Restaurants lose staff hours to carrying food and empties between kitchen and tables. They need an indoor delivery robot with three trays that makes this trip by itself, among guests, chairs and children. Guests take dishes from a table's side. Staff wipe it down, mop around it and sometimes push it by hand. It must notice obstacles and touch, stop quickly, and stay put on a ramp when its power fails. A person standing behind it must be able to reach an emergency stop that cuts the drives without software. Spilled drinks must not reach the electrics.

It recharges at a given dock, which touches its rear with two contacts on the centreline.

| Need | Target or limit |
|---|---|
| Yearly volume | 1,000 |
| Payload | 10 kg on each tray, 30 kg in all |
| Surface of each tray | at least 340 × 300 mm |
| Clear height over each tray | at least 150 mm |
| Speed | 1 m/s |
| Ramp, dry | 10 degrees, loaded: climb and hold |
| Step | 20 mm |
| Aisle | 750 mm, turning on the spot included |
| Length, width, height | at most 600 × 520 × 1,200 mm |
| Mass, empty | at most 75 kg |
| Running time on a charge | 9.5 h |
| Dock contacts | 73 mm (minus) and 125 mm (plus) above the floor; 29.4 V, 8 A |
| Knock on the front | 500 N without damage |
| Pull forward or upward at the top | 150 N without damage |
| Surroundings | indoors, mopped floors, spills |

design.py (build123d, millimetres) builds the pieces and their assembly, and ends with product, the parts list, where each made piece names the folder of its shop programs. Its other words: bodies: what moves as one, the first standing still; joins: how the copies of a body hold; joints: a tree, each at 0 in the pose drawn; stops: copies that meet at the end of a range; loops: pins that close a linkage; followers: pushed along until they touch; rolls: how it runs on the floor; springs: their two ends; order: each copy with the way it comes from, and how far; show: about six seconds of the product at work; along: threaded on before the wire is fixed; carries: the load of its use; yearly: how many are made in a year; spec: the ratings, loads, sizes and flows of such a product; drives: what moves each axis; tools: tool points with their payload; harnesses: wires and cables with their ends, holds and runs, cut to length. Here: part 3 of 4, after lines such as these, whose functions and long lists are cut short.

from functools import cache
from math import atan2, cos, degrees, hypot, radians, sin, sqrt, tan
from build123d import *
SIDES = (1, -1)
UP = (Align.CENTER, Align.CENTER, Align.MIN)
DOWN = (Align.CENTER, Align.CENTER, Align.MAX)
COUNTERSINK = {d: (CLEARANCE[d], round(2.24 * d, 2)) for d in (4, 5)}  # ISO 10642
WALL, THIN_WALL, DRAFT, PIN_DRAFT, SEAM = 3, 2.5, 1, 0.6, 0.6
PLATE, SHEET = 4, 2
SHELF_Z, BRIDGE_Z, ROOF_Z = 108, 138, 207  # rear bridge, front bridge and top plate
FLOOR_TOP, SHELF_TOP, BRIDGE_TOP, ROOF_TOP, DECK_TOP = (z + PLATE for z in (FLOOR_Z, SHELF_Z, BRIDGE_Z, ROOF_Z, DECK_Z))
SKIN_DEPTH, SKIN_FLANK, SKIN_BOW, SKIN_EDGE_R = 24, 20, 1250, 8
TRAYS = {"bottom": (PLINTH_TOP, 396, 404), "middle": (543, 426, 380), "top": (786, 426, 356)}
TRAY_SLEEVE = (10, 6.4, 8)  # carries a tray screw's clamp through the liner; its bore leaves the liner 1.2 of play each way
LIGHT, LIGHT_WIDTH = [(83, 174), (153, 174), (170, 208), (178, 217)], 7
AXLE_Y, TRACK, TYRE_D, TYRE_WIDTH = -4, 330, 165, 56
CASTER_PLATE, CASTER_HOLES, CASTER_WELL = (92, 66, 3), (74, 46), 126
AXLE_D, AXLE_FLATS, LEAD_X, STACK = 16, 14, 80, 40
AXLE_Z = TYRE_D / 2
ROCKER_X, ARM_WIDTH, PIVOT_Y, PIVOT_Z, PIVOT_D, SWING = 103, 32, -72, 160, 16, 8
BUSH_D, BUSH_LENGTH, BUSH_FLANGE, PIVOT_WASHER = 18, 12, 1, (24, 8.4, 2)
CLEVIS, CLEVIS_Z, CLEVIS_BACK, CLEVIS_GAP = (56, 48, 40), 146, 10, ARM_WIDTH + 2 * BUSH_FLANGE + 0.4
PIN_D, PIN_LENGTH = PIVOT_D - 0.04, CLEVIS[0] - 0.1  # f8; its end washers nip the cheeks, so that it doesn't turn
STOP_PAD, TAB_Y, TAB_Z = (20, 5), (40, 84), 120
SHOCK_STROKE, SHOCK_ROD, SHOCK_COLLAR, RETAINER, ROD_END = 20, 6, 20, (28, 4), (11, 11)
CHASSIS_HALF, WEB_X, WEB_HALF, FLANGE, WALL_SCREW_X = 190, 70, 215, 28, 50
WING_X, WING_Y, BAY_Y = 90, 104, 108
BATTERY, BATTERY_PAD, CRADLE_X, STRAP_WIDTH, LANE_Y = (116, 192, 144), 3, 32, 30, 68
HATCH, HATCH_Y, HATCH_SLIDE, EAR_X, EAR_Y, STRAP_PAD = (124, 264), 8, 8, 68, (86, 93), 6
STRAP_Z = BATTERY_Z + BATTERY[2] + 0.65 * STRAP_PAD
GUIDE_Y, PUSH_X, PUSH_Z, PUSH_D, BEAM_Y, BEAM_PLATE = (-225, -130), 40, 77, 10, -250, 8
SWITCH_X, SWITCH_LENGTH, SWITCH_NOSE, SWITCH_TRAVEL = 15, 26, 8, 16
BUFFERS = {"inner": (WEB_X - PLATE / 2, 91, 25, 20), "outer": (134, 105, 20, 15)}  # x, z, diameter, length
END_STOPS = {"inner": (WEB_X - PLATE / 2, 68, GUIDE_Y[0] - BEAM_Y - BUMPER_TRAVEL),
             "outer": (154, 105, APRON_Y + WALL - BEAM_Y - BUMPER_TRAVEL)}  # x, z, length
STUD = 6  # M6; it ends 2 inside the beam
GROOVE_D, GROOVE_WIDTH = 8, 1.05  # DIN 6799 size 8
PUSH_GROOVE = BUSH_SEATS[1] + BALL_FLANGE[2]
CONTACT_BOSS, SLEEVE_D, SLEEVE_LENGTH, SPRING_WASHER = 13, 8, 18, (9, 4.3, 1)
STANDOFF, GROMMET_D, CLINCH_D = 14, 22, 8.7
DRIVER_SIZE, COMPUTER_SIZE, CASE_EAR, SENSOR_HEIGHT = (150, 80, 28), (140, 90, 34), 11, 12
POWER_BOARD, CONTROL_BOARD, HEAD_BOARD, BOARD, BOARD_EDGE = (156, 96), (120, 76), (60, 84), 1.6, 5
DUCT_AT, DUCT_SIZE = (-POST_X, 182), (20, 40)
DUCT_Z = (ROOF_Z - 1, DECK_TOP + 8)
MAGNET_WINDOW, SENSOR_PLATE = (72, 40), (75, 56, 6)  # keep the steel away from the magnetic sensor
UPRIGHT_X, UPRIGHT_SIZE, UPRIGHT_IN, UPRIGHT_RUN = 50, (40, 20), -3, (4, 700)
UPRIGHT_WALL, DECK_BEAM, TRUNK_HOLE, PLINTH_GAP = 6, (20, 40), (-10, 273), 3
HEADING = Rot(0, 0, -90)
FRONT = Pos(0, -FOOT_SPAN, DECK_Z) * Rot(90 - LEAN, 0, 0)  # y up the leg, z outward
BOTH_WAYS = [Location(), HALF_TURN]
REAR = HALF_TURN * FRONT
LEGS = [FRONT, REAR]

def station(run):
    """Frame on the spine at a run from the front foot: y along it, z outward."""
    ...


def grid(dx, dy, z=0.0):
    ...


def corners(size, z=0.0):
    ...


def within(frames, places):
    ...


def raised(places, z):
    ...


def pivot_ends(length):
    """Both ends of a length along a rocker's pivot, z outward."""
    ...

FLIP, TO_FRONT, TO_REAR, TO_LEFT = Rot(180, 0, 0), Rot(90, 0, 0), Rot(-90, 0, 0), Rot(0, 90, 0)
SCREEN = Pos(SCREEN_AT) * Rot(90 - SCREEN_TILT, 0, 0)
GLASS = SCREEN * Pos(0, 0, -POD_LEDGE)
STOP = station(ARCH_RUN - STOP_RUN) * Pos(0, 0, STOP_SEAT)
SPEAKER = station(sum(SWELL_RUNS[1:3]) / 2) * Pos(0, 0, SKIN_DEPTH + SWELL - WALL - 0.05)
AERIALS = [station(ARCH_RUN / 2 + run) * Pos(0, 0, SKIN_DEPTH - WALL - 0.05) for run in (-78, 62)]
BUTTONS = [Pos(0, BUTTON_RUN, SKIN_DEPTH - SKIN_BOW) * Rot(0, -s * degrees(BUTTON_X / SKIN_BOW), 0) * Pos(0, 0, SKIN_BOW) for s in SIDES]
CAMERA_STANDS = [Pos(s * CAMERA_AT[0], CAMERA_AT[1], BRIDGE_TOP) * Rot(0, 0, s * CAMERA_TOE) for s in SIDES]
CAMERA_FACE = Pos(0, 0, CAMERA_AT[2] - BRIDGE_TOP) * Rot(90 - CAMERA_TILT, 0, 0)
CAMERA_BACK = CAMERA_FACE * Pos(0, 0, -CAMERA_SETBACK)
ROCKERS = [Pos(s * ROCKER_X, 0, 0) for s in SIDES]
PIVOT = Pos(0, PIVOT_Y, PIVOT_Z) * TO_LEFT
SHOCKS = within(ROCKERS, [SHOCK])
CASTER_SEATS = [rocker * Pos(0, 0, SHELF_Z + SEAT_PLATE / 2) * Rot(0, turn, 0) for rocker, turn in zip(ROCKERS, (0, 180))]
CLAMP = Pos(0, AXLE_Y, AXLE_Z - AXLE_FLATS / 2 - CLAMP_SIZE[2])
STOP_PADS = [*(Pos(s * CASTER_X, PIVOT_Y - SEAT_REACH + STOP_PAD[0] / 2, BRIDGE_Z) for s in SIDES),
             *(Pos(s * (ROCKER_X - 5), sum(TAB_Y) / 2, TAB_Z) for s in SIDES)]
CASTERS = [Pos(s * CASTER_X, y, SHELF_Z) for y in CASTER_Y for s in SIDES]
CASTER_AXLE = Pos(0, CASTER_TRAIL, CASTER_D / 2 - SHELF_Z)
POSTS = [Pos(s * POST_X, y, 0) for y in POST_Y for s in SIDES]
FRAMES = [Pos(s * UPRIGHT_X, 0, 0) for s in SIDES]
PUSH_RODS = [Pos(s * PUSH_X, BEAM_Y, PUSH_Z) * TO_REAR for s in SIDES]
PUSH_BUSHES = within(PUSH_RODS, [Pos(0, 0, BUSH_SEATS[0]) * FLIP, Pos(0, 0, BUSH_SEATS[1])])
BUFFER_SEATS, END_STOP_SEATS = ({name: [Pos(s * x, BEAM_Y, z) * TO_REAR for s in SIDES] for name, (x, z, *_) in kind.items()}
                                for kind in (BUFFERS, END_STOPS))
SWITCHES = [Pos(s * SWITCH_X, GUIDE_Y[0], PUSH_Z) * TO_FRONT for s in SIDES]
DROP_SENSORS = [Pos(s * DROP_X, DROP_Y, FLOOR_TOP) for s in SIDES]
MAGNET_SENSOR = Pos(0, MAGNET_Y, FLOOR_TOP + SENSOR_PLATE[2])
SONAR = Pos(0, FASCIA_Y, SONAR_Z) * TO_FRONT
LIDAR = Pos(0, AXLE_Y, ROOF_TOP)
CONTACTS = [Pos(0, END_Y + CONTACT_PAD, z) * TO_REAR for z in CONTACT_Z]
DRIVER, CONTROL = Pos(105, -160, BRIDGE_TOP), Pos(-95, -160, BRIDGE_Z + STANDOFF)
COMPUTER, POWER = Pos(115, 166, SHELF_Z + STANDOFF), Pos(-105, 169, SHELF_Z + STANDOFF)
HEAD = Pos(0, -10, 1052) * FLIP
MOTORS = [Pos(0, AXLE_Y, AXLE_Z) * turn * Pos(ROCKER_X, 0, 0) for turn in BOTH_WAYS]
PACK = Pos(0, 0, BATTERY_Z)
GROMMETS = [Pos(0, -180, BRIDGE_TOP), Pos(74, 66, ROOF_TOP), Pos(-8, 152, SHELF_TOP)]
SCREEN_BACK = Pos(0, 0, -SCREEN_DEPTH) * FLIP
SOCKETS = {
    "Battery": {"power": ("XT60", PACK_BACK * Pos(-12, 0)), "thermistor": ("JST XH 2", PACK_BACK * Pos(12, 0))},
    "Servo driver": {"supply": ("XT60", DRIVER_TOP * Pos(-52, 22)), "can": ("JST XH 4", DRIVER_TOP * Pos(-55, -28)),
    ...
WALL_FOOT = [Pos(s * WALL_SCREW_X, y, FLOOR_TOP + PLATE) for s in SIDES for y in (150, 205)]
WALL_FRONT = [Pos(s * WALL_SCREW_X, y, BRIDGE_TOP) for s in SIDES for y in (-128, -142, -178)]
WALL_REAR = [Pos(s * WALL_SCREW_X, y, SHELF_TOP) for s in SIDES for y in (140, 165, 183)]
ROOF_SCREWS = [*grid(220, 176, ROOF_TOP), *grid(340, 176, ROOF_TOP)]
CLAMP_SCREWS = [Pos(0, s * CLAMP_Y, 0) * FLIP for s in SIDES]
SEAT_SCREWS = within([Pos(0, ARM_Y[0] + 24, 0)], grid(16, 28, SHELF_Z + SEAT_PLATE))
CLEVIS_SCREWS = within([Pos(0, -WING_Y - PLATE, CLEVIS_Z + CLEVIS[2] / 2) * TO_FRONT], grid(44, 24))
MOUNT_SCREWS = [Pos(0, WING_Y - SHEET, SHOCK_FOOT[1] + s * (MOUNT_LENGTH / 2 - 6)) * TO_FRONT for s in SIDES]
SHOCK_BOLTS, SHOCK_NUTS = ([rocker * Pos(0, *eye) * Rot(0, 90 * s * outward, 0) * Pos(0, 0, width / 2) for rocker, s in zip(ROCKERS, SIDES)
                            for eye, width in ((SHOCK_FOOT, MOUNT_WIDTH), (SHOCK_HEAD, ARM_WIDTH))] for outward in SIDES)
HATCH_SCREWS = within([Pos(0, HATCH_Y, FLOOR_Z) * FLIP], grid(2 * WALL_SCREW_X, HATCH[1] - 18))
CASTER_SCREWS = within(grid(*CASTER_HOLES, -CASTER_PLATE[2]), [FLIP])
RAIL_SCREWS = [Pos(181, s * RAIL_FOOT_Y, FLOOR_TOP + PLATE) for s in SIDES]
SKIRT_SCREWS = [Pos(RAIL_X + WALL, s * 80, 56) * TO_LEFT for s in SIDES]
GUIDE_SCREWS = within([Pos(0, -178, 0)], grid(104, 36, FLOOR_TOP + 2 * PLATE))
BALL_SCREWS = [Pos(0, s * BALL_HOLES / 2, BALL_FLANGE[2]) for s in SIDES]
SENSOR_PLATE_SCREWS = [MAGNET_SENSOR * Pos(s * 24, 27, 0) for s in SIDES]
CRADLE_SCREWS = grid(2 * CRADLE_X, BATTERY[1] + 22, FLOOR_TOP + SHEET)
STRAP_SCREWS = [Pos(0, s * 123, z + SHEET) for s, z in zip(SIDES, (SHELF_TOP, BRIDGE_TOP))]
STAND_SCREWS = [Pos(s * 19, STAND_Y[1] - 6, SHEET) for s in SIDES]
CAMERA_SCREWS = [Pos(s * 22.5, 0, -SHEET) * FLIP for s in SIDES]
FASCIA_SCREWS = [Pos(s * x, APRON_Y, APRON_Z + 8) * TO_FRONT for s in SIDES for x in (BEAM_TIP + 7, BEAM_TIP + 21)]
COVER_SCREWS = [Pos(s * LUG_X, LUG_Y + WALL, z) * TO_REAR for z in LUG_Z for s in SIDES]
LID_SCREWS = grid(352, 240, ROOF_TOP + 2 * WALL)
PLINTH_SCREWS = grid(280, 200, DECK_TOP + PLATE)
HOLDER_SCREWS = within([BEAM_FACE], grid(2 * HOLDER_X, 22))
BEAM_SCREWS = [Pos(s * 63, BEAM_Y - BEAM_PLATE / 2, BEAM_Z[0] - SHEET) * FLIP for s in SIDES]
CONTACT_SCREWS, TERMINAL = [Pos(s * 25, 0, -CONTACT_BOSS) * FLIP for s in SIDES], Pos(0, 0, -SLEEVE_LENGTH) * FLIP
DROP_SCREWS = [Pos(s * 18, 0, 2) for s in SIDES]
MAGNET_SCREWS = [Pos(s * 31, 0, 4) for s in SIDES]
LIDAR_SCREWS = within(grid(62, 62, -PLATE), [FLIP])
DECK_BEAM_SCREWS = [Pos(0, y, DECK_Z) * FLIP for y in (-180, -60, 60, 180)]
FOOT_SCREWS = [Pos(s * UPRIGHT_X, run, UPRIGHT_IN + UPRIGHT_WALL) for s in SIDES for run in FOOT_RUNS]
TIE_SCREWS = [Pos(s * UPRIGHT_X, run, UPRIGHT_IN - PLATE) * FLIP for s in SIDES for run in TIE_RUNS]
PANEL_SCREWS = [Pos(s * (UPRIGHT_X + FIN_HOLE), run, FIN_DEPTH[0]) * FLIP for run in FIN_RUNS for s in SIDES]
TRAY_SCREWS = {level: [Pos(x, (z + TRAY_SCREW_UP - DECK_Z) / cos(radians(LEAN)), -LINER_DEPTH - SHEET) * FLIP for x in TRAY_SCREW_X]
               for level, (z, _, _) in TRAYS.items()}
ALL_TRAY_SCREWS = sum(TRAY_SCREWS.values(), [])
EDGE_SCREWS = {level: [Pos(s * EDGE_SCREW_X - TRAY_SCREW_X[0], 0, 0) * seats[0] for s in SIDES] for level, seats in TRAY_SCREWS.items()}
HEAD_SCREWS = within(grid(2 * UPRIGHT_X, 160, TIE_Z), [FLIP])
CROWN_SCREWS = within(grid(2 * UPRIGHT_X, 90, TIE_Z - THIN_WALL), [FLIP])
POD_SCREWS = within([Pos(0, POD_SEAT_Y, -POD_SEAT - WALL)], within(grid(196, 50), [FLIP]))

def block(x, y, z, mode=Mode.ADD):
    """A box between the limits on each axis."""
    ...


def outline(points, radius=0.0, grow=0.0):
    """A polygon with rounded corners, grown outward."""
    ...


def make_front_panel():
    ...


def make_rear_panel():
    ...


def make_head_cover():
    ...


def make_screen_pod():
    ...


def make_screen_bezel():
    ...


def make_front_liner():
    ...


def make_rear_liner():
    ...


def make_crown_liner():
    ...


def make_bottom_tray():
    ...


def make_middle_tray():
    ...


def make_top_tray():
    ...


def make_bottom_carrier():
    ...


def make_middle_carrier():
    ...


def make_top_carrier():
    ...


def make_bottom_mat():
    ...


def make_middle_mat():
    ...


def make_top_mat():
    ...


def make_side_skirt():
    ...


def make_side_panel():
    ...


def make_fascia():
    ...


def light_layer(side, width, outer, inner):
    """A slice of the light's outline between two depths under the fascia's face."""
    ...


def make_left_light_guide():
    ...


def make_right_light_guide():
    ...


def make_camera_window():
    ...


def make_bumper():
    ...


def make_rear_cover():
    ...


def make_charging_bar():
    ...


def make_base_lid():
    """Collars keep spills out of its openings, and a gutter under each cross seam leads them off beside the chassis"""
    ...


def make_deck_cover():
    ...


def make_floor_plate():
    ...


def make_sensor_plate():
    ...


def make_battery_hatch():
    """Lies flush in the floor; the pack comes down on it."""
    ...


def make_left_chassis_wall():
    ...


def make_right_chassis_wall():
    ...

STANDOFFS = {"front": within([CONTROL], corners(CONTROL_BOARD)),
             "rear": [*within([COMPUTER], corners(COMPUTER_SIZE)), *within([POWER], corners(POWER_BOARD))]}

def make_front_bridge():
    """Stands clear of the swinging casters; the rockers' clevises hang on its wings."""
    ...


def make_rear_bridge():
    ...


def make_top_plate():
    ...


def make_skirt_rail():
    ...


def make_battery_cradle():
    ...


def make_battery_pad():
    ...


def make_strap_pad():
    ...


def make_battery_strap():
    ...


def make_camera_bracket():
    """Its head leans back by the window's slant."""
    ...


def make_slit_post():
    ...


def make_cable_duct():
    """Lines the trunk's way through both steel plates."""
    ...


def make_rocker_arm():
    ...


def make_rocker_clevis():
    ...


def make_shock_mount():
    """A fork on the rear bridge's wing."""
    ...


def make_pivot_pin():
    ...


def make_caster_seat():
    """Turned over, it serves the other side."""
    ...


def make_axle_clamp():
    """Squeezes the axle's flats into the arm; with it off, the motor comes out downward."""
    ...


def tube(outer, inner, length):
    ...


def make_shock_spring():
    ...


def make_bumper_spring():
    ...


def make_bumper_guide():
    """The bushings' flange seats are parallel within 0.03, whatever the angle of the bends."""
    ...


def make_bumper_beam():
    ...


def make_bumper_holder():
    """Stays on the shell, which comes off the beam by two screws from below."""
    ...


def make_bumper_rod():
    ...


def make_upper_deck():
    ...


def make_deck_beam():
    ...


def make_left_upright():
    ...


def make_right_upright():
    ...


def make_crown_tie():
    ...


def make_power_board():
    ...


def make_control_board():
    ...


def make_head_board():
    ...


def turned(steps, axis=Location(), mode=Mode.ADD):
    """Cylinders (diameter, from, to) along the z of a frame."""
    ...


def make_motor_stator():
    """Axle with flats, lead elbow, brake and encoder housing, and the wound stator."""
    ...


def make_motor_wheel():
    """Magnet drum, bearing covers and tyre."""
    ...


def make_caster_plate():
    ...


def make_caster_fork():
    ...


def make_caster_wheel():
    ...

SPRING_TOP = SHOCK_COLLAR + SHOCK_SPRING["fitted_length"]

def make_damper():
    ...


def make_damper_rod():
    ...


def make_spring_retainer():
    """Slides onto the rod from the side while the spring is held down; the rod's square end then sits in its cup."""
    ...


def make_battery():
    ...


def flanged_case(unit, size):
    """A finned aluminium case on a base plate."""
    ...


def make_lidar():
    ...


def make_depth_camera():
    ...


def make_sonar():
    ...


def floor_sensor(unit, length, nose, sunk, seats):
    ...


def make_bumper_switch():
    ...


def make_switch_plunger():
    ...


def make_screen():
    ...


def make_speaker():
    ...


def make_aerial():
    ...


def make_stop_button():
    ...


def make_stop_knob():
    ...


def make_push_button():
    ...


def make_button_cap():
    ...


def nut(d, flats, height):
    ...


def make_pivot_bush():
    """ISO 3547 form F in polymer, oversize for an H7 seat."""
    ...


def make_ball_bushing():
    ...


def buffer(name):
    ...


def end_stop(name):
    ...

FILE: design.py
def make_tray_sleeve():
    outer, bore, length = TRAY_SLEEVE
    with BuildPart() as part:
        Cylinder(outer / 2, length, align=UP)
        chamfer(part.edges().filter_by(GeomType.CIRCLE), 0.3)
        Hole(bore / 2)
    return part.part


def make_lock_nut():
    with BuildPart() as part:
        add(nut(6, 10, 5.2))
        add(tube(9, 6, 7))
    return part.part


def make_stop_pad():
    with BuildPart() as part:
        turned([(STOP_PAD[0], -STOP_PAD[1], 0)])
    return part.part


def make_cable_bushing():
    with BuildPart() as part:
        turned([(GROMMET_D + 3, 0, 1), (GROMMET_D - 0.2, -PLATE - 0.2, 0)])
        with Locations((0, 0, -PLATE - 0.2)):
            Cone(GROMMET_D / 2 - 0.4, GROMMET_D / 2 + 0.4, 2.5, align=DOWN)
        turned([(GROMMET_D - 2.4, -2 * PLATE, 1)], mode=Mode.SUBTRACT)
        with Locations(Pos(0, 0, -0.2), Pos(0, 0, -0.2) * Rot(0, 0, 90)):
            Box(2, 2 * GROMMET_D, 2 * PLATE, align=DOWN, mode=Mode.SUBTRACT)
    return part.part


def make_clinch_nut():
    with BuildPart() as part:
        turned([(11, 0, 4), (CLINCH_D, -0.9, 0)])
        turned([(6, -1, 4)], mode=Mode.SUBTRACT)
    return part.part


def make_circlip():
    with BuildPart() as part:
        add(tube(2 * GROOVE_D, GROOVE_D, 1))
        block((-3.3, 3.3), (0, 10), (0, 1), Mode.SUBTRACT)
    return part.part


def make_tie_mount():
    with BuildPart() as part:
        Box(13, 13, 1, align=UP)
        Box(6, 9, 4, align=UP)
        block((-5, 5), (-2.5, 2.5), (1, 2.8), Mode.SUBTRACT)
    return part.part


HEADS = {"ISO7380": {4: (7.6, 2.2, 2.5), 5: (9.5, 2.75, 3), 6: (10.5, 3.3, 4), 8: (14, 4.4, 5)}, "ISO4762": {6: (10, 6, 5)},
         "ISO10642": {d: (COUNTERSINK[d][1], 0, key) for d, key in ((4, 2.5), (5, 3))},
         "ISO7045": {3: (5.6, 2.4, 0)}, "TAPPING": {2.9: (5.5, 2.4, 0), 3.5: (6.6, 2.9, 0)},
         "FLANGED": {3.5: (10, 2.9, 0)}}  # across, high, key


@cache
def screw(name):
    standard, size = name.split()
    d, length = map(float, size.lstrip("M").split("x"))
    across, high, key = HEADS[standard][d]
    tip = (0.1 * d, 0.8 * d) if standard in ("TAPPING", "FLANGED") else (0.4 * d, 0.1 * d)
    crown = {"ISO7380": [(0.5, 0.15), (0.45, 0.4), (0.24, 1)], "ISO4762": [(0.5, 0.9), (0.45, 1)],
             "FLANGED": [(0.5, 0.3), (0.35, 0.3), (0.28, 1)]}.get(standard, [(0.5, 0.5), (0.32, 1)])
    head = [(d / 2, 0), (across / 2, 0), *[(across * r, high * z) for r, z in crown]] if high else [(d / 2, (d - across) / 2),
                                                                                                    (across / 2, 0)]
    profile = [(0, -length), (tip[0], -length), (d / 2, tip[1] - length), *head, (0, high)]
    with BuildPart() as part:
        revolve(Plane.XZ * outline(profile), Axis.Z)
        with BuildSketch(Plane.XY.offset(high)):
            if key:
                RegularPolygon(key / 2, 6, major_radius=False)
            else:
                Rectangle(across / 2, 0.7)
                Rectangle(0.7, across / 2)
        extrude(amount=-0.55 * (high or 0.7 * d), mode=Mode.SUBTRACT)
    return part.part


# ---------------------------------------------------------------- places of the repeated pieces, by use

CAMERAS = within(CAMERA_STANDS, [CAMERA_BACK])
PIVOT_SEATS = within(ROCKERS, pivot_ends(CLEVIS[0]))
HANDS = ("left", "right")


def handed(use, seats):
    """The same screws on each rocker."""
    return {f"{hand} {use}": within([rocker], seats) for hand, rocker in zip(HANDS, ROCKERS)}


# Every machine screw but the charging bars' has a locking patch to DIN 267-28, drawn as plain thread
SCREWS = {
    "Screw M3x6": ("ISO7045 M3x6", {
        "drop": within(DROP_SENSORS, DROP_SCREWS),
        **{f"{hand} camera": within([camera], CAMERA_SCREWS) for hand, camera in zip(HANDS, CAMERAS)},
        "case": [*within([DRIVER], corners(DRIVER_SIZE, 2)), *within([COMPUTER], corners(COMPUTER_SIZE, 2))],
        "board": [*within([CONTROL], corners(CONTROL_BOARD, BOARD)), *within([POWER], corners(POWER_BOARD, BOARD))]}),
    "Screw M3x10": ("ISO7045 M3x10", {"lidar": within([LIDAR], LIDAR_SCREWS), "magnet": within([MAGNET_SENSOR], MAGNET_SCREWS)}),
    "Screw M4x6": ("ISO7380 M4x6", {"cradle": CRADLE_SCREWS, "strap": STRAP_SCREWS, "stand": within(CAMERA_STANDS, STAND_SCREWS),
                                    "beam": BEAM_SCREWS, "shock mount": within(ROCKERS, MOUNT_SCREWS)}),
    "Screw M4x8": ("ISO7380 M4x8", {
        "wall": WALL_FOOT, "rear bridge": WALL_REAR, "roof": ROOF_SCREWS,
        "rail": within(BOTH_WAYS, RAIL_SCREWS), "skirt": within(BOTH_WAYS, SKIRT_SCREWS),
        "fascia": FASCIA_SCREWS, "cover": COVER_SCREWS, "plinth": PLINTH_SCREWS, "crown": CROWN_SCREWS}),
    "Screw M4x10": ("ISO7380 M4x10", {"lid": LID_SCREWS, "sensor plate": SENSOR_PLATE_SCREWS, "bushing": within(PUSH_BUSHES, BALL_SCREWS)}),
    "Screw M4x12": ("ISO7380 M4x12", {"guide": GUIDE_SCREWS}),
    "Screw M4x16": ("ISO7380 M4x16", {level: within(LEGS, seats) for level, seats in TRAY_SCREWS.items()}),
    "Screw M4x20": ("ISO7380 M4x20", {"contact": raised(within(CONTACTS, CONTACT_SCREWS), SPRING_WASHER[2])}),
    "Screw M4x25": ("ISO7380 M4x25", {"terminal": raised(within(CONTACTS, [TERMINAL]), SPRING_WASHER[2])}),
    "Screw M5x16": ("ISO7380 M5x16", {"push rod": within(PUSH_RODS, [Pos(0, 0, -BEAM_PLATE) * FLIP])}),
    "Screw M6x10": ("ISO7380 M6x10", {"front caster": within(CASTERS[:2], CASTER_SCREWS)}),
    "Screw M6x12": ("ISO7380 M6x12", {"rear caster": within(CASTERS[2:], CASTER_SCREWS)}),
    "Screw M6x16": ("ISO7380 M6x16", handed("seat", SEAT_SCREWS)),
    "Screw M6x20": ("ISO4762 M6x20", {"foot": within(LEGS, FOOT_SCREWS)}),
    "Screw M6x25": ("ISO4762 M6x25", {"clamp": within(within(ROCKERS, [CLAMP]), CLAMP_SCREWS)}),
    "Screw M6x40": ("ISO4762 M6x40", {"shock": SHOCK_BOLTS}),
    "Screw M8x16": ("ISO7380 M8x16", {"post": within(raised(POSTS, ROOF_Z), [FLIP]), "deck": raised(POSTS, DECK_TOP),
                                      **handed("pivot", pivot_ends(CLEVIS[0] + 2 * PIVOT_WASHER[2]))}),

    "Countersunk screw M4x8": ("ISO10642 M4x8", {"hatch": HATCH_SCREWS, "front bridge": WALL_FRONT}),
    "Countersunk screw M5x16": ("ISO10642 M5x16", {"clevis": within(ROCKERS, CLEVIS_SCREWS)}),
    "Countersunk screw M5x12": ("ISO10642 M5x12", {"tie": within(LEGS, TIE_SCREWS), "deck beam": within(FRAMES, DECK_BEAM_SCREWS)}),
    "Head screw": ("TAPPING 2.9x9.5", {"pod": within([SCREEN], POD_SCREWS), "head board": within([HEAD], corners(HEAD_BOARD, BOARD))}),
    "Skin screw": ("TAPPING 3.5x13", {"head": HEAD_SCREWS, "holder": HOLDER_SCREWS,
                                      **{f"{level} edge": within([FRONT], seats) for level, seats in EDGE_SCREWS.items()}}),
    "Panel screw": ("FLANGED 3.5x13", {"front panel": within([FRONT], PANEL_SCREWS[:6]), "rear panel": within([REAR], PANEL_SCREWS)}),
}


def placed(piece):
    size, uses = SCREWS[piece]
    return [HEADING * seat * screw(size) for seats in uses.values() for seat in seats]


def screws(use):
    """Names and seats of the screws of one use."""
    piece, (_, uses) = next(item for item in SCREWS.items() if use in item[1][1])
    listed = [(key, seat) for key, seats in uses.items() for seat in seats]
    return {f"{piece}-{n}": seat for n, (key, seat) in enumerate(listed, 1) if key == use}


def point(place, x=0.0, y=0.0, z=0.0):
    """A point of one of the robot's frames, in the product's frame."""
    return [round(v, 3) for v in (HEADING * place * Pos(x, y, z)).position]


def way(place, x=0, y=0, z=1):
    return [round(v, 5) + 0.0 for v in (HEADING * place * Pos(x, y, z)).position - (HEADING * place).position]


def at(x, y, z):
    return point(Location(), x, y, z)


def copies(piece, *numbers):
    return [f"{piece}-{n}" for n in numbers]


LEFT, RIGHT, BEHIND, AHEAD, ABOVE, BELOW = at(1, 0, 0), at(-1, 0, 0), at(0, 1, 0), at(0, -1, 0), at(0, 0, 1), at(0, 0, -1)


# ---------------------------------------------------------------- wiring
# Rails
#   VBAT   battery, 25.2 V, 35 Ah; charged from the rear bars at 29.4 V, 8 A, through an ideal diode, a shunt and a 10 A fuse,
#          whether the robot is on, off or flat; nothing flows back to the bars
#   VMOT   VBAT through a 25 A fuse and relay K1, precharged through K2, to the servo driver: 16 A, and 38 A for a second at a step
#   BRAKE  VBAT through a 2 A fuse, then transistor Q6 and relay K3 in series, or the release button, to both spring brakes: 2 x 0.5 A;
#          the control board reads all three switches back on BRAKE_SENSE
#   VSW    VBAT through a 3 A fuse, the power button and a cut-off at 21.8 V with a 3.5 s filter: 2 A at most to the 12 V converter and
#          the head board
#   +12V   power board, 2.3 A: computer, control board, relay coils, and the lights through a 0.5 A resettable fuse
#   +5V    control board, 0.1 A: floor sensors and sonar; head board, 1.8 A: screen and amplifier; computer, 1.2 A: lidar and cameras
# Loads
#   hub motors and their encoders: servo driver; spring brakes: control board J6 and J7; both by the two motor leads
#   bumper switches, drop and magnetic sensors: control board J4; sonar and lights: control board J5
#   lidar and depth cameras: computer; screen: head board J2, and Ethernet in the trunks; speaker: head board J3
#   stop button: one contact breaks the coils of K1, K2 and K3 and turns Q6 off, which cuts the drives and lets the brakes close;
#   the other opens the driver's enable input and tells the control board
#   release button: hold to run; it springs back, and opens the brakes past the stop and the power button only under a finger.
#   With the power on and the stop out, the screen then offers a push mode through Q6 and K3, which the stop ends

def deck_mount(x, y, turn=0):
    return Pos(x, y, DECK_TOP) * Rot(0, 0, turn), "Upper deck-1"


LANES = {"right camera": -48, "signal": -16, "drive": 16, "left camera": 48}
LANE_RUN, TIE_PITCH = 2 * LANE_Y + 3, 140
LEG_TIES = range(80, 700, TIE_PITCH)
TIE_MOUNTS = {
    **{f"{lane} {end}": (Pos(x, y, STRAP_Z + SHEET), "Battery strap-1") for lane, x in LANES.items()
       for end, y in (("front", -LANE_Y), ("rear", LANE_Y))},
    **{f"{hand} motor": (Pos(side * (LEAD_X + 1.5), 7 - WING_Y, CLEVIS_Z + CLEVIS[2]), f"Rocker clevis-{n}")
       for n, (hand, side) in enumerate(zip(HANDS, SIDES), 1)},
    "strap": (Pos(0, -BATTERY[1] / 2 - HATCH_SLIDE - 4, 172) * TO_FRONT * Rot(0, 0, -90), "Battery strap-1"),
    "bridge": (Pos(2, -150, BRIDGE_TOP) * Rot(0, 0, 90), "Front bridge-1"),
    "wall": (Pos(PLATE - WEB_X, 180, 78) * TO_LEFT, "Right chassis wall-1"),
    "wing": (Pos(-WING_X - 8, WING_Y + PLATE, 184) * TO_REAR * Rot(0, 0, 60), "Rear bridge-1"),
    "roof": (Pos(-45, 196, ROOF_Z) * FLIP * Rot(0, 0, 90), "Top plate-1"),
    "deck 1": deck_mount(-108, 112, -170), "deck 2": deck_mount(-100, 32, -160),
    "deck 3": deck_mount(0, -135, 180), "deck 4": deck_mount(0, 90),
    **{f"{name} {run}": (leg * Pos(UPRIGHT_X - UPRIGHT_SIZE[0] / 2, run, 6) * Rot(0, -90, 0), f"Left upright-{n}")
       for n, (name, leg) in enumerate(zip(("front", "rear"), LEGS), 1) for run in LEG_TIES},
}


def up_leg(name):
    """The ties up one leg, and the lengths between them."""
    return [item for run in LEG_TIES for item in (TIE_PITCH + 1, f"{name} {run}")][1:]


def ties(d, *names):
    """Holds for a bundle of that diameter on these mounts."""
    return {name: {"tie": f"Tie mount-{n}", "at": point(place, z=4.2 + d / 2), "along": way(place, 0, 1, 0)}
            for n, (name, (place, _)) in enumerate(TIE_MOUNTS.items(), 1) if name in names}


def taped(run, x, d):
    """A hold under the head cover for a bundle of that diameter."""
    return {"by": "tape", "on": "Head cover-1", "at": point(station(run), x, 0, SKIN_DEPTH - WALL - 0.6 - d / 2),
            "along": way(station(run), 0, 1, 0)}


def socket(copy, kind, place, **more):
    """An end whose plug comes out along the z of its place, with its pins along x."""
    return {"on": copy, "by": kind, "at": point(place), "out": way(place), "row": way(place, 1, 0, 0), **more}


def header(name, ref, **more):
    return {"board": f"{name} board-1", "ref": ref, **more}


UNITS = {"Battery": [PACK], "Servo driver": [DRIVER], "Computer": [COMPUTER], "Screen": [GLASS], "Depth camera": CAMERAS,
         "Magnetic sensor": [MAGNET_SENSOR]}


def plug(unit, name, n=1, **more):
    kind, place = SOCKETS[unit][name]
    return socket(f"{unit}-{n}", kind, UNITS[unit][n - 1] * place, **more)


def breakout(x, y, z, along):
    return {"at": at(x, y, z), "along": along}


def wires(start, end, size, nets, amps=0.05, first=(1, 1)):
    """Wires from pin to pin in a row; nets are written net:colour."""
    return [[net, f"{start}.{first[0] + k}", f"{end}.{first[1] + k}", f"{size} {colour}", amps]
            for k, (net, colour) in enumerate(entry.split(":") for entry in nets.split())]


def motor_lead(n, hand, side):
    """Rises from the axle and bends over the rocker's pivot, where the swing moves it least."""
    tie = f"{hand} motor"
    if side > 0:
        holds = {**ties(6.6, tie), **ties(2.4, "bridge"), "fork": breakout(84, -122, 193, AHEAD)}
        trunk = [26, at(83, -110, 197), "fork"]  # bows up, clear of the wing's edge
        tails = [["fork", 90, "phases"], ["fork", 75, "signals"],
                 ["fork", 120, at(62, -152, 180), at(35, -150, 172), "bridge", 80, at(-38, -158, 176), "brake"]]
    else:
        holds = {**ties(6.6, tie, "strap"), "split": breakout(-58, -124, 186, LEFT), "fork": breakout(50, -165, 190, LEFT)}
        trunk = [40, "split", 65, "strap", 80, at(27, -140, 176), "fork"]
        tails = [["fork", 43, "phases"], ["fork", 41, "signals"], ["split", 65, at(-50, -145, 186), "brake"]]
    return {"name": f"{hand.capitalize()} motor lead", "after": "Servo driver-1",
            "ends": {"motor": socket(f"Motor stator-{n}", "lead", Pos(side * LEAD_X, AXLE_Y, AXLE_Z + 14), pitch=0.3),
                     "phases": plug("Servo driver", f"{hand} phases", keyed=f"{hand} label"),
                     "signals": plug("Servo driver", f"{hand} signals", keyed=f"{hand} label"),
                     "brake": header("Control", f"J{5 + n}", keyed="either header")},
            "holds": holds,
            "runs": [{"via": ["motor", 180, at(side * LEAD_X, -8, 160), at(side * LEAD_X, -45, 193), tie, *trunk], "cover": "braid"},
                     *tails],
            "wires": [*wires("motor", "phases", "AWG18 silicone", "U:yellow V:green W:blue", 8),
                      *wires("motor", "signals", "AWG26 flex", "ENC_5V:red ENC_0V:black A:white B:grey HU:yellow HV:green HW:blue",
                             first=(4, 1)),
                      *wires("motor", "brake", "AWG26 flex", "BRAKE:brown GND:violet", 0.5, (11, 1))]}


def camera_cable(n, hand, side):
    lane = [f"{hand} camera front", f"{hand} camera rear"]
    down = [130, at(38, 108, 194), at(12, 130, 165)] if side > 0 else [150, at(-30, 125, 196), at(-5, 158, 160)]
    return {"name": f"{hand.capitalize()} camera cable", "after": "Computer-1",
            "ends": {"camera": plug("Depth camera", "data", n), "computer": plug("Computer", hand, keyed="either port")},
            "holds": ties(3.5, *lane), "runs": [["camera", 145, at(side * 48, -165, 202), lane[0], LANE_RUN, lane[1], *down, "computer"]],
            "cables": [{"kind": "USB cable", "d": 3.5, "from": "camera", "to": "computer", "amps": 0.4}]}


def aerial_lead(n, side):
    return {"name": f"Aerial lead {n}", "after": "Head board-1",
            "ends": {"aerial": socket(f"Aerial-{n}", "lead", AERIALS[n - 1] * Pos(side * 22, -5, -1.5) * TO_FRONT),
                     "radio": socket("Screen-1", "U.FL", GLASS * SCREEN_BACK * Pos(side * 22, 6, 0),
                                     exit=way(SCREEN, 0, 1, 0), keyed="by length")},
            "runs": [["aerial", *([115] if side > 0 else [265, at(-37, 36, 1052), at(-37, -55, 1050)]),
                      point(station(785), side * 22, 0, -1), "radio"]],
            "cables": [{"kind": "coax", "d": 1.13, "from": "aerial", "to": "radio"}]}


def ethernet(start, start_pins, end, end_pins):
    cores = zip(("TX+", "TX-", "RX+", "RX-"), start_pins, end_pins, ("white", "orange", "yellow", "green"))
    return {"kind": "4x0.14 twisted pair data cable", "d": 3.8, "from": start, "to": end,
            "cores": [[net, str(first), str(second), colour, 0.02] for net, first, second, colour in cores]}


TRUNK_JOINT = Pos(-104, 72, DECK_TOP + 8)
LINK = ("+12V:red GND:black DRIVE_EN:orange BRAKE_EN:yellow STOP:green BRAKE_SENSE:blue BAT_SENSE:violet DOCK_SENSE:grey "
        "BUS_SENSE:white CHARGE_SENSE:pink PACK_TEMP:green BRAKE:brown GND:black")
HARNESSES = [
    # A loop under the rear bridge lets the pack be plugged outside the robot.
    {"name": "Battery lead", "after": "Power board-1",
     "ends": {"pack": plug("Battery", "power"), "thermistor": plug("Battery", "thermistor"),
              "board": header("Power", "J1", keyed="male on the board"), "sense": header("Power", "J7")},
     "holds": {**ties(9.4, "wall"), "upper": breakout(-8, 152, 135, BELOW), "lower": breakout(0, 150, 80, AHEAD)},
     "runs": [["board", 68, at(-24, 145, 166), "upper"], ["sense", 80, at(-22, 178, 158), "upper"],
              {"via": ["upper", 115, at(-8, 152, 108), at(-30, 148, 78), "wall", 180, at(-15, 214, 70), at(25, 195, 70), "lower"],
               "cover": "braid"},
              ["lower", 44, "pack"], ["lower", 55, "thermistor"]],
     "wires": [*wires("pack", "board", "AWG12 silicone", "GND:black VBAT:red", 19),
               *wires("thermistor", "sense", "AWG26 flex", "PACK_TEMP:white GND:black")]},
    {"name": "Drive supply", "after": "Power board-1",
     "ends": {"board": header("Power", "J2", keyed="female on the board"), "driver": plug("Servo driver", "supply")},
     "holds": ties(9.2, "wing", "drive rear", "drive front"),
     "runs": [["board", 52, "wing", 150, at(-20, 112, 196), "drive rear", LANE_RUN, "drive front", 95, at(35, -115, 198), "driver"]],
     "wires": wires("board", "driver", "AWG12 silicone", "GND:black VMOT:red", 16)},
    # Each ring is clamped between its sleeve and the spring washer, which is drawn down on the sleeve
    {"name": "Charge lead", "after": "Contact sleeve-1",
     "ends": {"board": header("Power", "J3", after="@rear cover"),
              **{pole: {"on": f"Contact sleeve-{n}", "by": "ring M4", "at": point(bar * TERMINAL), "out": RIGHT, "row": AHEAD}
                 for n, (pole, bar) in enumerate(zip(("minus", "plus"), CONTACTS), 1)}},
     "holds": {"fork": breakout(-58, 232, 152, ABOVE)},
     "runs": [["board", 70, at(-50, 220, 170), "fork", 58, "plus"], ["fork", 115, at(-58, 232, 100), "minus"]],
     "wires": [["GND", "board.1", "minus.1", "AWG16 silicone black", 8], ["DOCK", "board.2", "plus.1", "AWG16 silicone red", 8]]},
    {"name": "Base harness", "after": "Power board-1",
     "ends": {"link": header("Power", "J6"), "supply": header("Power", "J4"), "control": header("Control", "J1"),
              "can": header("Control", "J2"), "serial": header("Control", "J3"),
              "driver": plug("Servo driver", "can"), "dc": plug("Computer", "supply"), "port": plug("Computer", "serial")},
     "holds": {**ties(6, "signal front", "signal rear"), "rear": breakout(-16, 150, 180, BEHIND), "power": breakout(-90, 165, 165, RIGHT),
               "computer": breakout(45, 178, 180, LEFT),
               "front": breakout(-20, -122, 196, AHEAD)},
     "runs": [["link", 60, "power", 95, at(-40, 175, 172), "rear", 90, "signal rear", LANE_RUN, "signal front", 60, "front", 80,
               "control"], ["supply", 45, "power"],
              ["rear", 80, at(5, 176, 180), "computer", 45, "dc"], ["computer", 45, "port"],
              {"via": ["front", 55, "can"], "cover": "twisted"}, ["front", 55, "serial"],
              {"via": ["front", 125, at(0, -170, 190), at(35, -188, 190), "driver"], "cover": "twisted"}],
     "wires": [*wires("link", "control", "AWG24", LINK, 0.3)[:-2], *wires("link", "control", "AWG24", LINK, 1)[-2:],
               *wires("supply", "dc", "AWG20", "+12V:red GND:black", 1.8),
               *wires("serial", "port", "AWG26", "TX>RX:white RX>TX:green GND:black"),
               *wires("can", "driver", "AWG24", "CANH:yellow CANL:green GND:black STOP:white")]},
    *(motor_lead(n, hand, side) for n, (hand, side) in enumerate(zip(HANDS, SIDES), 1)),
    *(camera_cable(n, hand, side) for n, (hand, side) in enumerate(zip(HANDS, SIDES), 1)),
    {"name": "Floor harness", "after": "@bumper guide",
     "ends": {"board": header("Control", "J4", after=min(screws("board"))), "magnet": plug("Magnetic sensor", "data", keyed="by length"),
              **{f"{hand} drop": socket(f"Drop sensor-{n}", "lead", sensor * Pos(-side * 11.5, 0, 9) * Rot(0, -90 * side, 90))
                 for n, (hand, side, sensor) in enumerate(zip(HANDS, SIDES, DROP_SENSORS), 1)},
              **{f"{hand} switch": socket(f"Bumper switch-{n}", "lead", switch * Pos(0, 0, -SWITCH_LENGTH) * FLIP)
                 for n, (hand, switch) in enumerate(zip(HANDS, SWITCHES), 1)}},
     "holds": {"fork": breakout(0, -180, 100, BELOW)},
     "runs": [["board", 125, at(-22, -178, 178), at(0, -180, 145), "fork", 50, "magnet"],
              *(["fork", 100, at(side * 12, -200, 62), at(side * 17, -222, 49), f"{hand} drop"] for hand, side in zip(HANDS, SIDES)),
              *(["fork", 38, f"{hand} switch"] for hand, side in zip(HANDS, SIDES))],
     "wires": [*wires("board", "left drop", "AWG26", "+5V:red GND:black DROP_L:white"),
               *wires("board", "right drop", "AWG26", "+5V:red GND:black DROP_R:grey", first=(4, 1)),
               *wires("board", "magnet", "AWG26", "+5V:red GND:black MAGNET:yellow", first=(7, 1)),
               *wires("board", "left switch", "AWG26", "BUMP_L:blue GND:black", first=(10, 1)),
               *wires("board", "right switch", "AWG26", "BUMP_R:green GND:black", first=(12, 1))]},
    {"name": "Fascia harness", "after": "@fascia",
     "ends": {"board": header("Control", "J5"), "sonar": socket("Sonar-1", "lead", SONAR * Pos(0, 0, -20) * FLIP),
              **{hand: socket(f"{hand.capitalize()} LED strip-1", "lead",
                              Pos(side * (LIGHT[0][0] - 2.8), -257, LIGHT[0][1]) * Rot(0, -90 * side, 90))
                 for hand, side in zip(HANDS, SIDES)}},
     "holds": {"fork": breakout(0, -222, 158, BEHIND)},
     "runs": [["board", 110, at(-55, -195, 182), at(-15, -203, 170), "fork", 27, "sonar"],
              *(["fork", 105, at(side * 22, -250, 171), hand] for hand, side in zip(HANDS, SIDES))],
     "wires": [*wires("board", "sonar", "AWG26", "+5V:red TRIGGER:yellow ECHO:white GND:black"),
               *wires("board", "left", "AWG26", "LED_12V:red LED:blue", 0.08, (5, 1)),
               *wires("board", "right", "AWG26", "LED_12V:red LED:blue", 0.08, (7, 1))]},
    # The lead hangs in a drip loop under its bushing.
    {"name": "Lidar lead", "after": "@roof",
     "ends": {"lidar": socket("Lidar-1", "lead", LIDAR * Pos(0, 38.5, 3) * TO_REAR), "computer": plug("Computer", "lidar")},
     "holds": {"tape": {"by": "tape", "on": "Top plate-1", "at": at(44, 66, ROOF_TOP + 1.8), "along": LEFT}},
     "runs": [["lidar", 66, "tape", 145, at(66, 66, ROOF_TOP + 3), at(75, 67, 200), at(76, 90, 164), at(75, 122, 174), "computer"]],
     "wires": wires("lidar", "computer", "AWG28", "+5V:red TX>RX:yellow RX>TX:green GND:black", 0.4)},
    # Base and arch part at a plug pair on the upper deck.
    {"name": "Base trunk", "after": "@arch",
     "ends": {"board": header("Power", "J5"), "computer": plug("Computer", "network"),
              "joint": socket("Upper deck-1", "Micro-Fit 2x7", TRUNK_JOINT * TO_REAR, mates="Arch trunk.joint")},
     "holds": {"duct": breakout(*DUCT_AT, DUCT_Z[0], ABOVE), **ties(3.8, "roof"), **ties(8, "deck 1")},
     "runs": [["board", 80, "duct"], ["computer", 110, "roof", 125, at(-108, 188, 174), "duct"],
              {"via": ["duct", 150, at(*DUCT_AT, 255), at(-128, 160, 280), "deck 1"], "cover": "braid"}, ["deck 1", 33, "joint"]],
     "wires": [*wires("board", "joint", "AWG22", "VLOGIC:red VBUTTON:orange", 2),
               *wires("board", "joint", "AWG22", "VSW:orange GND:black", 0.45, (3, 3)),
               *wires("board", "joint", "AWG24", "+12V:red COIL:brown STOP:green GND:black", 0.12, (5, 5)),
               *wires("board", "joint", "AWG24", "VBRAKE:violet BYPASS:blue", 1, (9, 9))],
     "cables": [ethernet("computer", (1, 2, 3, 6), "joint", range(11, 15))]},
    {"name": "Arch trunk", "after": "@head",
     "ends": {"joint": socket("Upper deck-1", "Micro-Fit 2x7", TRUNK_JOINT * TO_FRONT, mates="Base trunk.joint"),
              "head": header("Head", "J1"), "screen": plug("Screen", "network"),
              "stop": socket("Stop button-1", "ferrule", STOP * Pos(0, 0, -26) * FLIP, pitch=4),
              **{name: socket(f"{piece} button-1", "spade 2.8", REAR * button * Pos(0, 0, -20) * FLIP, pitch=7)
                 for name, piece, button in zip(("power", "release"), ("Push", "Release"), BUTTONS)}},
     "holds": {**ties(8, "deck 2"), **ties(6, "deck 3", *(f"front {run}" for run in LEG_TIES)), **ties(6, "deck 4"),
               **ties(4, *(f"rear {run}" for run in LEG_TIES)),
               "deck": breakout(-25, *TRUNK_HOLE, LEFT), "foot": breakout(0, 170, 272, BEHIND),
               "brow": {"at": point(station(700), 10, 0, 0), "along": way(FRONT, 0, 1, 0)},
               "tape": taped(825, -20, 3.4)},
     "runs": [["joint", 33, "deck 2"], {"via": ["deck 2", 100, at(-UPRIGHT_X, *TRUNK_HOLE), "deck"], "cover": "braid"},
              ["deck", 135, "deck 3", 150, point(FRONT, 8, 30, 0), *up_leg("front"), 65, "brow", 55, "screen"],
              {"via": ["brow", 142, point(station(760), -12, 0, -3), "tape", 92, "head"], "cover": "twisted"},
              {"via": ["deck", 110, "deck 4", 85, "foot", 105, point(REAR, 5, 40, 0), *up_leg("rear")], "cover": "braid"},
              [up_leg("rear")[-1], 145, point(REAR, 0, 730, -6), "stop"], ["foot", 50, "power"], ["foot", 50, "release"]],
     "wires": [*wires("joint", "power", "AWG22", "VLOGIC:red VBUTTON:orange", 2),
               *wires("joint", "head", "AWG22", "VSW:orange GND:black", 0.45, (3, 1)),
               *wires("joint", "stop", "AWG24", "+12V:red COIL:brown STOP:green GND:black", 0.12, (5, 1)),
               *wires("joint", "release", "AWG24", "VBRAKE:violet BYPASS:blue", 1, (9, 1))],
     "cables": [ethernet("joint", range(11, 15), "screen", range(1, 5))]},
    {"name": "Screen lead", "after": "Head board-1", "ends": {"board": header("Head", "J2"), "screen": plug("Screen", "supply")},
     "holds": {"tape": taped(835, 0, 3.4)}, "runs": [["board", 80, "tape", 100, point(station(790), 0, 0, -1), "screen"]],
     "wires": [*wires("board", "screen", "AWG24", "+5V:red GND:black", 1.6),
               *wires("board", "screen", "AWG26", "AUDIO_P:white AUDIO_N:grey", first=(3, 3))]},
    {"name": "Speaker lead", "after": "Head board-1",
     "ends": {"board": header("Head", "J3"), "speaker": socket("Speaker-1", "lead", SPEAKER * Pos(24, 14, -9) * TO_REAR)},
     "holds": {"tape 1": taped(845, 34, 2), "tape 2": taped(805, 34, 2)},
     "runs": [["board", 75, "tape 1", 45, "tape 2", 141, *(point(station(run), 32, 0, -1) for run in (770, 720)), "speaker"]],
     "wires": wires("board", "speaker", "AWG26", "SPK_P:red SPK_N:black", 0.5)},
    *(aerial_lead(n, side) for n, side in enumerate(SIDES, 1)),
]


# ---------------------------------------------------------------- assembly

if __name__ == "__main__":
    def each(places, piece):
        return [HEADING * place * piece for place in places]

    TRAY_AT = {level: Pos(0, 0, z) for level, (z, _, _) in TRAYS.items()}
    assembly = Compound(children=[
        HEADING * make_floor_plate(),  # Floor plate-1
        HEADING * make_battery_hatch(),  # Battery hatch-1
        HEADING * make_left_chassis_wall(),  # Left chassis wall-1
        HEADING * make_right_chassis_wall(),  # Right chassis wall-1
        HEADING * make_front_bridge(),  # Front bridge-1
        HEADING * make_rear_bridge(),  # Rear bridge-1
        HEADING * make_top_plate(),  # Top plate-1
        *each(BOTH_WAYS, make_skirt_rail()),  # Skirt rail
        *each(raised(POSTS, ROOF_TOP), make_slit_post()),  # Slit post
        HEADING * Pos(DUCT_AT) * make_cable_duct(),  # Cable duct-1
        *each(ROCKERS, make_rocker_clevis()),  # Rocker clevis
        *each(ROCKERS, make_rocker_arm()),  # Rocker arm
        *each(within(ROCKERS, pivot_ends(ARM_WIDTH)), make_pivot_bush()),  # Pivot bush
        *each(within(ROCKERS, raised([PIVOT], -PIN_LENGTH / 2)), make_pivot_pin()),  # Pivot pin
        *each(PIVOT_SEATS, tube(*PIVOT_WASHER)),  # Pivot washer
        *each(CASTER_SEATS, make_caster_seat()),  # Caster seat
        *each(STOP_PADS, make_stop_pad()),  # Stop pad
        *each(within(ROCKERS, [CLAMP]), make_axle_clamp()),  # Axle clamp
        *each(ROCKERS, make_shock_mount()),  # Shock mount
        *each(SHOCKS, make_damper()),  # Damper
        *each(SHOCKS, make_damper_rod()),  # Damper rod
        *each(raised(SHOCKS, SHOCK_COLLAR), make_shock_spring()),  # Shock spring
        *each(raised(SHOCKS, SPRING_TOP), make_spring_retainer()),  # Spring retainer
        *each(SHOCK_NUTS, make_lock_nut()),  # Lock nut
        *each(MOTORS, make_motor_stator()),  # Motor stator
        *each(MOTORS, make_motor_wheel()),  # Motor wheel
        *each(CASTERS, make_caster_plate()),  # Caster plate
        *each(CASTERS, make_caster_fork()),  # Caster fork
        *each(within(CASTERS, [CASTER_AXLE]), make_caster_wheel()),  # Caster wheel
        HEADING * make_bumper_guide(),  # Bumper guide-1
        *each(PUSH_BUSHES, make_ball_bushing()),  # Ball bushing
        *each(PUSH_RODS, make_bumper_rod()),  # Bumper rod
        *each(PUSH_RODS, make_bumper_spring()),  # Bumper spring
        *each(raised(PUSH_RODS, PUSH_GROOVE + 0.025), make_circlip()),  # Circlip
        *each(BUFFER_SEATS["inner"], buffer("inner")),  # Inner buffer
        *each(BUFFER_SEATS["outer"], buffer("outer")),  # Outer buffer
        *each(END_STOP_SEATS["inner"], end_stop("inner")),  # Inner end stop
        *each(END_STOP_SEATS["outer"], end_stop("outer")),  # Outer end stop
        HEADING * make_bumper_beam(),  # Bumper beam-1
        HEADING * make_bumper_holder(),  # Bumper holder-1
        HEADING * make_bumper(),  # Bumper-1
        *each(SWITCHES, make_bumper_switch()),  # Bumper switch
        *each(SWITCHES, make_switch_plunger()),  # Switch plunger
        *each(SWITCHES, nut(10, 14, 2.5)),  # Switch nut
        HEADING * make_battery_cradle(),  # Battery cradle-1
        HEADING * make_battery_pad(),  # Battery pad-1
        HEADING * PACK * make_battery(),  # Battery-1
        HEADING * Pos(0, 0, STRAP_Z) * make_strap_pad(),  # Strap pad-1
        HEADING * make_battery_strap(),  # Battery strap-1
        *each(raised(STANDOFFS["front"] + STANDOFFS["rear"], -STANDOFF), tube(4.2, 3, STANDOFF)),  # Standoff
        *each(GROMMETS, make_cable_bushing()),  # Cable bushing
        *each(within(CASTERS[2:], grid(*CASTER_HOLES, PLATE)), make_clinch_nut()),  # Clinch nut
        HEADING * DRIVER * flanged_case("Servo driver", DRIVER_SIZE),  # Servo driver-1
        HEADING * COMPUTER * flanged_case("Computer", COMPUTER_SIZE),  # Computer-1
        HEADING * POWER * make_power_board(),  # Power board-1
        HEADING * CONTROL * make_control_board(),  # Control board-1
        HEADING * LIDAR * make_lidar(),  # Lidar-1
        *each(CAMERA_STANDS, make_camera_bracket()),  # Camera bracket
        *each(CAMERAS, make_depth_camera()),  # Depth camera
        *each(DROP_SENSORS, floor_sensor("Drop sensor", 23, 11, PLATE - 0.5, DROP_SCREWS)),  # Drop sensor
        HEADING * make_sensor_plate(),  # Sensor plate-1
        HEADING * MAGNET_SENSOR * floor_sensor("Magnetic sensor", 49, 7, PLATE + SENSOR_PLATE[2], MAGNET_SCREWS),  # Magnetic sensor-1
        HEADING * SONAR * make_sonar(),  # Sonar-1
        HEADING * make_fascia(),  # Fascia-1
        *each(within(CAMERA_STANDS, [CAMERA_FACE]), make_camera_window()),  # Camera window
        HEADING * make_left_light_guide(),  # Left light guide-1
        HEADING * make_right_light_guide(),  # Right light guide-1
        HEADING * light_layer(1, 6, WALL + 1.25, WALL + 3.5),  # Left LED strip-1
        HEADING * light_layer(-1, 6, WALL + 1.25, WALL + 3.5),  # Right LED strip-1
        *each(BOTH_WAYS, make_side_skirt()),  # Side skirt
        *each(BOTH_WAYS, make_side_panel()),  # Side panel
        HEADING * make_rear_cover(),  # Rear cover-1
        *each(CONTACTS, make_charging_bar()),  # Charging bar
        *each(raised(CONTACTS, -SLEEVE_LENGTH), tube(SLEEVE_D, 4.3, SLEEVE_LENGTH)),  # Contact sleeve
        *each(within(CONTACTS, [*CONTACT_SCREWS, TERMINAL]), tube(*SPRING_WASHER)),  # Contact washer
        HEADING * make_base_lid(),  # Base lid-1
        HEADING * make_upper_deck(),  # Upper deck-1
        *each(FRAMES, make_deck_beam()),  # Deck beam
        HEADING * make_deck_cover(),  # Deck cover-1
        *each(within(LEGS, [Pos(UPRIGHT_X, 0, 0)]), make_left_upright()),  # Left upright
        *each(within(LEGS, [Pos(-UPRIGHT_X, 0, 0)]), make_right_upright()),  # Right upright
        *each(FRAMES, make_crown_tie()),  # Crown tie
        HEADING * FRONT * make_front_panel(),  # Front panel-1
        HEADING * REAR * make_rear_panel(),  # Rear panel-1
        HEADING * REAR * BUTTONS[0] * make_push_button(),  # Push button-1
        HEADING * REAR * BUTTONS[0] * make_button_cap(),  # Button cap-1
        HEADING * REAR * BUTTONS[1] * make_push_button(),  # Release button-1
        HEADING * REAR * BUTTONS[1] * make_button_cap(),  # Release cap-1
        *each(raised(within([REAR], BUTTONS), -WALL - 2.55), nut(16, 19, 2.5)),  # Button nut
        HEADING * make_head_cover(),  # Head cover-1
        HEADING * SCREEN * make_screen_pod(),  # Screen pod-1
        HEADING * GLASS * make_screen_bezel(),  # Screen bezel-1
        HEADING * GLASS * make_screen(),  # Screen-1
        HEADING * HEAD * make_head_board(),  # Head board-1
        HEADING * SPEAKER * make_speaker(),  # Speaker-1
        *each(AERIALS, make_aerial()),  # Aerial
        HEADING * STOP * make_stop_button(),  # Stop button-1
        HEADING * STOP * make_stop_knob(),  # Stop knob-1
        HEADING * STOP * Pos(0, 0, -WALL - 3) * nut(22, 25, 3),  # Stop nut-1
        HEADING * FRONT * make_front_liner(),  # Front liner-1
        HEADING * REAR * make_rear_liner(),  # Rear liner-1
        *each(raised(within(LEGS, ALL_TRAY_SCREWS), -SHEET - TRAY_SLEEVE[2]), make_tray_sleeve()),  # Tray sleeve
        HEADING * make_crown_liner(),  # Crown liner-1
        HEADING * TRAY_AT["bottom"] * make_bottom_carrier(),  # Bottom carrier-1
        HEADING * TRAY_AT["middle"] * make_middle_carrier(),  # Middle carrier-1
        HEADING * TRAY_AT["top"] * make_top_carrier(),  # Top carrier-1
        HEADING * TRAY_AT["bottom"] * Pos(0, 0, SHEET) * make_bottom_tray(),  # Bottom tray-1
        HEADING * TRAY_AT["middle"] * Pos(0, 0, SHEET) * make_middle_tray(),  # Middle tray-1
        HEADING * TRAY_AT["top"] * Pos(0, 0, SHEET) * make_top_tray(),  # Top tray-1
        HEADING * TRAY_AT["bottom"] * Pos(0, 0, SHEET + WALL) * make_bottom_mat(),  # Bottom mat-1
        HEADING * TRAY_AT["middle"] * Pos(0, 0, SHEET + WALL) * make_middle_mat(),  # Middle mat-1
        HEADING * TRAY_AT["top"] * Pos(0, 0, SHEET + WALL) * make_top_mat(),  # Top mat-1
        *each([place for place, _ in TIE_MOUNTS.values()], make_tie_mount()),  # Tie mount
        *placed("Screw M3x6"),  # Screw M3x6
        *placed("Screw M3x10"),  # Screw M3x10
        *placed("Screw M4x6"),  # Screw M4x6
        *placed("Screw M4x8"),  # Screw M4x8
        *placed("Screw M4x10"),  # Screw M4x10
        *placed("Screw M4x12"),  # Screw M4x12
        *placed("Screw M4x16"),  # Screw M4x16
        *placed("Screw M4x20"),  # Screw M4x20
        *placed("Screw M4x25"),  # Screw M4x25
        *placed("Screw M5x16"),  # Screw M5x16

        *placed("Screw M6x10"),  # Screw M6x10
        *placed("Screw M6x12"),  # Screw M6x12
        *placed("Screw M6x16"),  # Screw M6x16
        *placed("Screw M6x20"),  # Screw M6x20
        *placed("Screw M6x25"),  # Screw M6x25
        *placed("Screw M6x40"),  # Screw M6x40
        *placed("Screw M8x16"),  # Screw M8x16
        *placed("Countersunk screw M4x8"),  # Countersunk screw M4x8
        *placed("Countersunk screw M5x12"),  # Countersunk screw M5x12
        *placed("Countersunk screw M5x16"),  # Countersunk screw M5x16
        *placed("Head screw"),  # Head screw
        *placed("Skin screw"),  # Skin screw
        *placed("Panel screw"),  # Panel screw
    ])


# ---------------------------------------------------------------- pieces

PITCH = {3: 0.5, 4: 0.7, 5: 0.8, 6: 1, 8: 1.25, 12: 1.75}
GALVANISED, WHITE, BLACK = "galvanised steel DX51D", "#f2f3f5 plastic", "#1b1b1d plastic"
MOTOR = "6.5 inch servo hub motor 24 V, 8 N m at 8 A rated, 21 N m at 21 A peak, with encoder, 10 N m spring brake and tyre"
CASTER = "swivel plate caster 75 x 32, polyurethane, double ball race, 50 kg"
DAMPER = f"oil damper with spring collar and bushed eyes, stroke {SHOCK_STROKE}, 25 N s/mm both ways, blow-off at 200 N"
SWITCH = f"plunger limit switch M10, normally closed, opens at 3 of {SWITCH_TRAVEL} mm travel, 30 V 1 A"
EMERGENCY = "emergency stop button switch 22 mm, latching, 2 NC, 30 V 3 A"
BUTTON = "latching push button switch 16 mm, 36 V 5 A"
RELEASE = "momentary push button switch 16 mm, spring return, normally open, 36 V 5 A"


def made(material, finish, *names):
    return {name: {"folder": name.lower().replace(" ", "_"), "material": material, "finish": finish} for name in names}


def bought(name, material, finish, grams, *threads):
    return {"bought": name, "material": material, "finish": finish, "grams": grams, **({"threads": list(threads)} if threads else {})}


def thread(male, d, pitch, start, end, place=Location()):
    return {"male": male, "d": d, "pitch": pitch, "from": list((place * Pos(0, 0, start)).position),
            "to": list((place * Pos(0, 0, end)).position)}


# A bought unit has the material and the finish of its case, and its own mass
PIECES = {
    **made(GALVANISED, "zinc steel", "Floor plate", "Left chassis wall", "Right chassis wall", "Front bridge", "Rear bridge", "Top plate",
           "Skirt rail", "Bumper guide", "Shock mount", "Bumper holder", "Battery hatch", "Battery cradle", "Battery strap",
           "Camera bracket", "Crown tie"),
    **made(GALVANISED, "black paint", "Upper deck", "Bottom carrier", "Middle carrier", "Top carrier"),
    **made("mild steel S235", "zinc steel", "Caster seat", "Axle clamp"),
    **made("structural steel S355", "zinc steel", "Bumper beam"),
    **made("free-cutting steel 11SMnPb30", "blackened steel", "Slit post"),
    **made("stainless steel 303", "stainless steel", "Pivot pin"),
    **made("hardened shaft steel", "steel", "Bumper rod"),
    **made("spring steel", "blackened steel", "Bumper spring", "Shock spring"),
    **made("aluminium 6061-T6", "aluminium", "Rocker arm", "Rocker clevis"),
    **made("acetal (POM)", "#c4c6ca plastic", "Sensor plate"),
    **made("aluminium 6063-T6", "aluminium", "Deck beam", "Left upright", "Right upright"),
    **made("PVC", "black plastic", "Cable duct"),
    **made("copper", "nickel", "Charging bar"),
    **made("ABS", WHITE, "Front panel", "Rear panel", "Head cover", "Screen pod"),
    **made("ABS", BLACK, "Front liner", "Rear liner", "Crown liner", "Bottom tray", "Middle tray", "Top tray", "Deck cover",
           "Base lid", "Side skirt", "Side panel", "Fascia", "Bumper", "Rear cover"),
    **made("PC-ABS", "black plastic", "Screen bezel"),
    **made("acrylic", "#5fe3e6 plastic", "Left light guide", "Right light guide"),
    **made("acrylic", "#10302c plastic", "Camera window"),  # clear to infrared
    **made("silicone", "#38383a rubber", "Bottom mat", "Middle mat", "Top mat"),
    **made("foam", "black rubber", "Battery pad", "Strap pad"),
    **made("FR4", "green plastic", "Power board", "Control board", "Head board"),
    "Motor stator": bought(MOTOR, "steel", "steel", 2250),
    "Motor wheel": bought(MOTOR, "aluminium", "black rubber", 2000),
    "Caster plate": bought(CASTER, "steel", "zinc steel", 190),
    "Caster fork": bought(CASTER, "steel", "zinc steel", 220),
    "Caster wheel": bought(CASTER, "PA6", "#2b2b2e rubber", 130),
    "Damper": bought(DAMPER, "aluminium", "black paint", 55),
    "Damper rod": bought(DAMPER, "steel", "chrome", 35),
    "Spring retainer": bought("damper's slotted spring retainer, 28 mm", "aluminium", "black paint", 8),
    "Lock nut": {"bought": "ISO7040 M6"},
    "Pivot bush": bought("polymer flanged plain bearing 16 x 18 x 12", "acetal (POM)", "#d8cf9a plastic", 1.2),
    "Pivot washer": bought("large washer ISO 7093, 8.4 x 24 x 2", "steel", "zinc steel", 6),
    "Stop pad": {"bought": f"FOOT {STOP_PAD[0]}x{STOP_PAD[1]}"},
    "Ball bushing": bought("sealed linear ball bearing LMH10UU, 10 x 19 x 29, with oval flange", "steel", "steel", 52),
    **{f"{name.capitalize()} buffer": bought(f"rubber buffer {d} x {length}, 55 Shore A, with steel stud M6 x {STUD}", "rubber",
                                             "black rubber", grams, thread(True, 6, 1, 0, -STUD))
       for (name, (_, _, d, length)), grams in zip(BUFFERS.items(), (20, 12))},
    **{f"{name.capitalize()} end stop": bought(f"steel hexagon spacer 10 x {length}, with stud M6 x {STUD}", "steel", "zinc steel", grams,
                                               thread(True, 6, 1, 0, -STUD))
       for (name, (_, _, length)), grams in zip(END_STOPS.items(), (9, 7))},
    "Tray sleeve": bought("knurled brass compression limiter 6.4 x 10 x 8", "brass", "brass", 3.1),
    "Cable bushing": bought("nylon snap bushing for a 22 mm hole", "PA6", "black plastic", 1),
    "Contact sleeve": bought("brass spacer sleeve 4.3 x 8 x 18", "brass", "nickel", 5.5),
    "Contact washer": bought("conical spring washer DIN 6796, 4.3 x 9 x 1", "steel", "zinc steel", 0.4),
    "Tie mount": bought("self-adhesive cable tie mount 13 x 13", "PA6", "white plastic", 0.4),
    "Bumper switch": bought(SWITCH, "PA6", "black plastic", 12, thread(True, 10, 0.75, -PLATE, SWITCH_NOSE)),
    "Switch plunger": bought(SWITCH, "acetal (POM)", "white plastic", 1),
    "Switch nut": bought("panel nut M10 x 0.75", "brass", "nickel", 2, thread(False, 10, 0.75, 0, 2.5)),
    "Battery": bought("lithium-ion pack 7S14P 25.2 V 35 Ah with protection board and thermistor", "PVC", "#1f6fd0 plastic", 5000),
    "Servo driver": bought("dual hub servo driver 24 V, 2 x 15 A, 30 A peak, CAN, hard-wired enable input", "aluminium",
                           "black paint", 420),
    "Computer": bought("fanless navigation computer 12 V 15 W with inertial sensor", "aluminium", "aluminium", 520),
    "Lidar": bought("360 degree lidar, 30 m, 5 V 2 W", "PC", "black plastic", 190,
                    *(thread(False, 3, 0.5, -PLATE, -12, seat) for seat in LIDAR_SCREWS)),
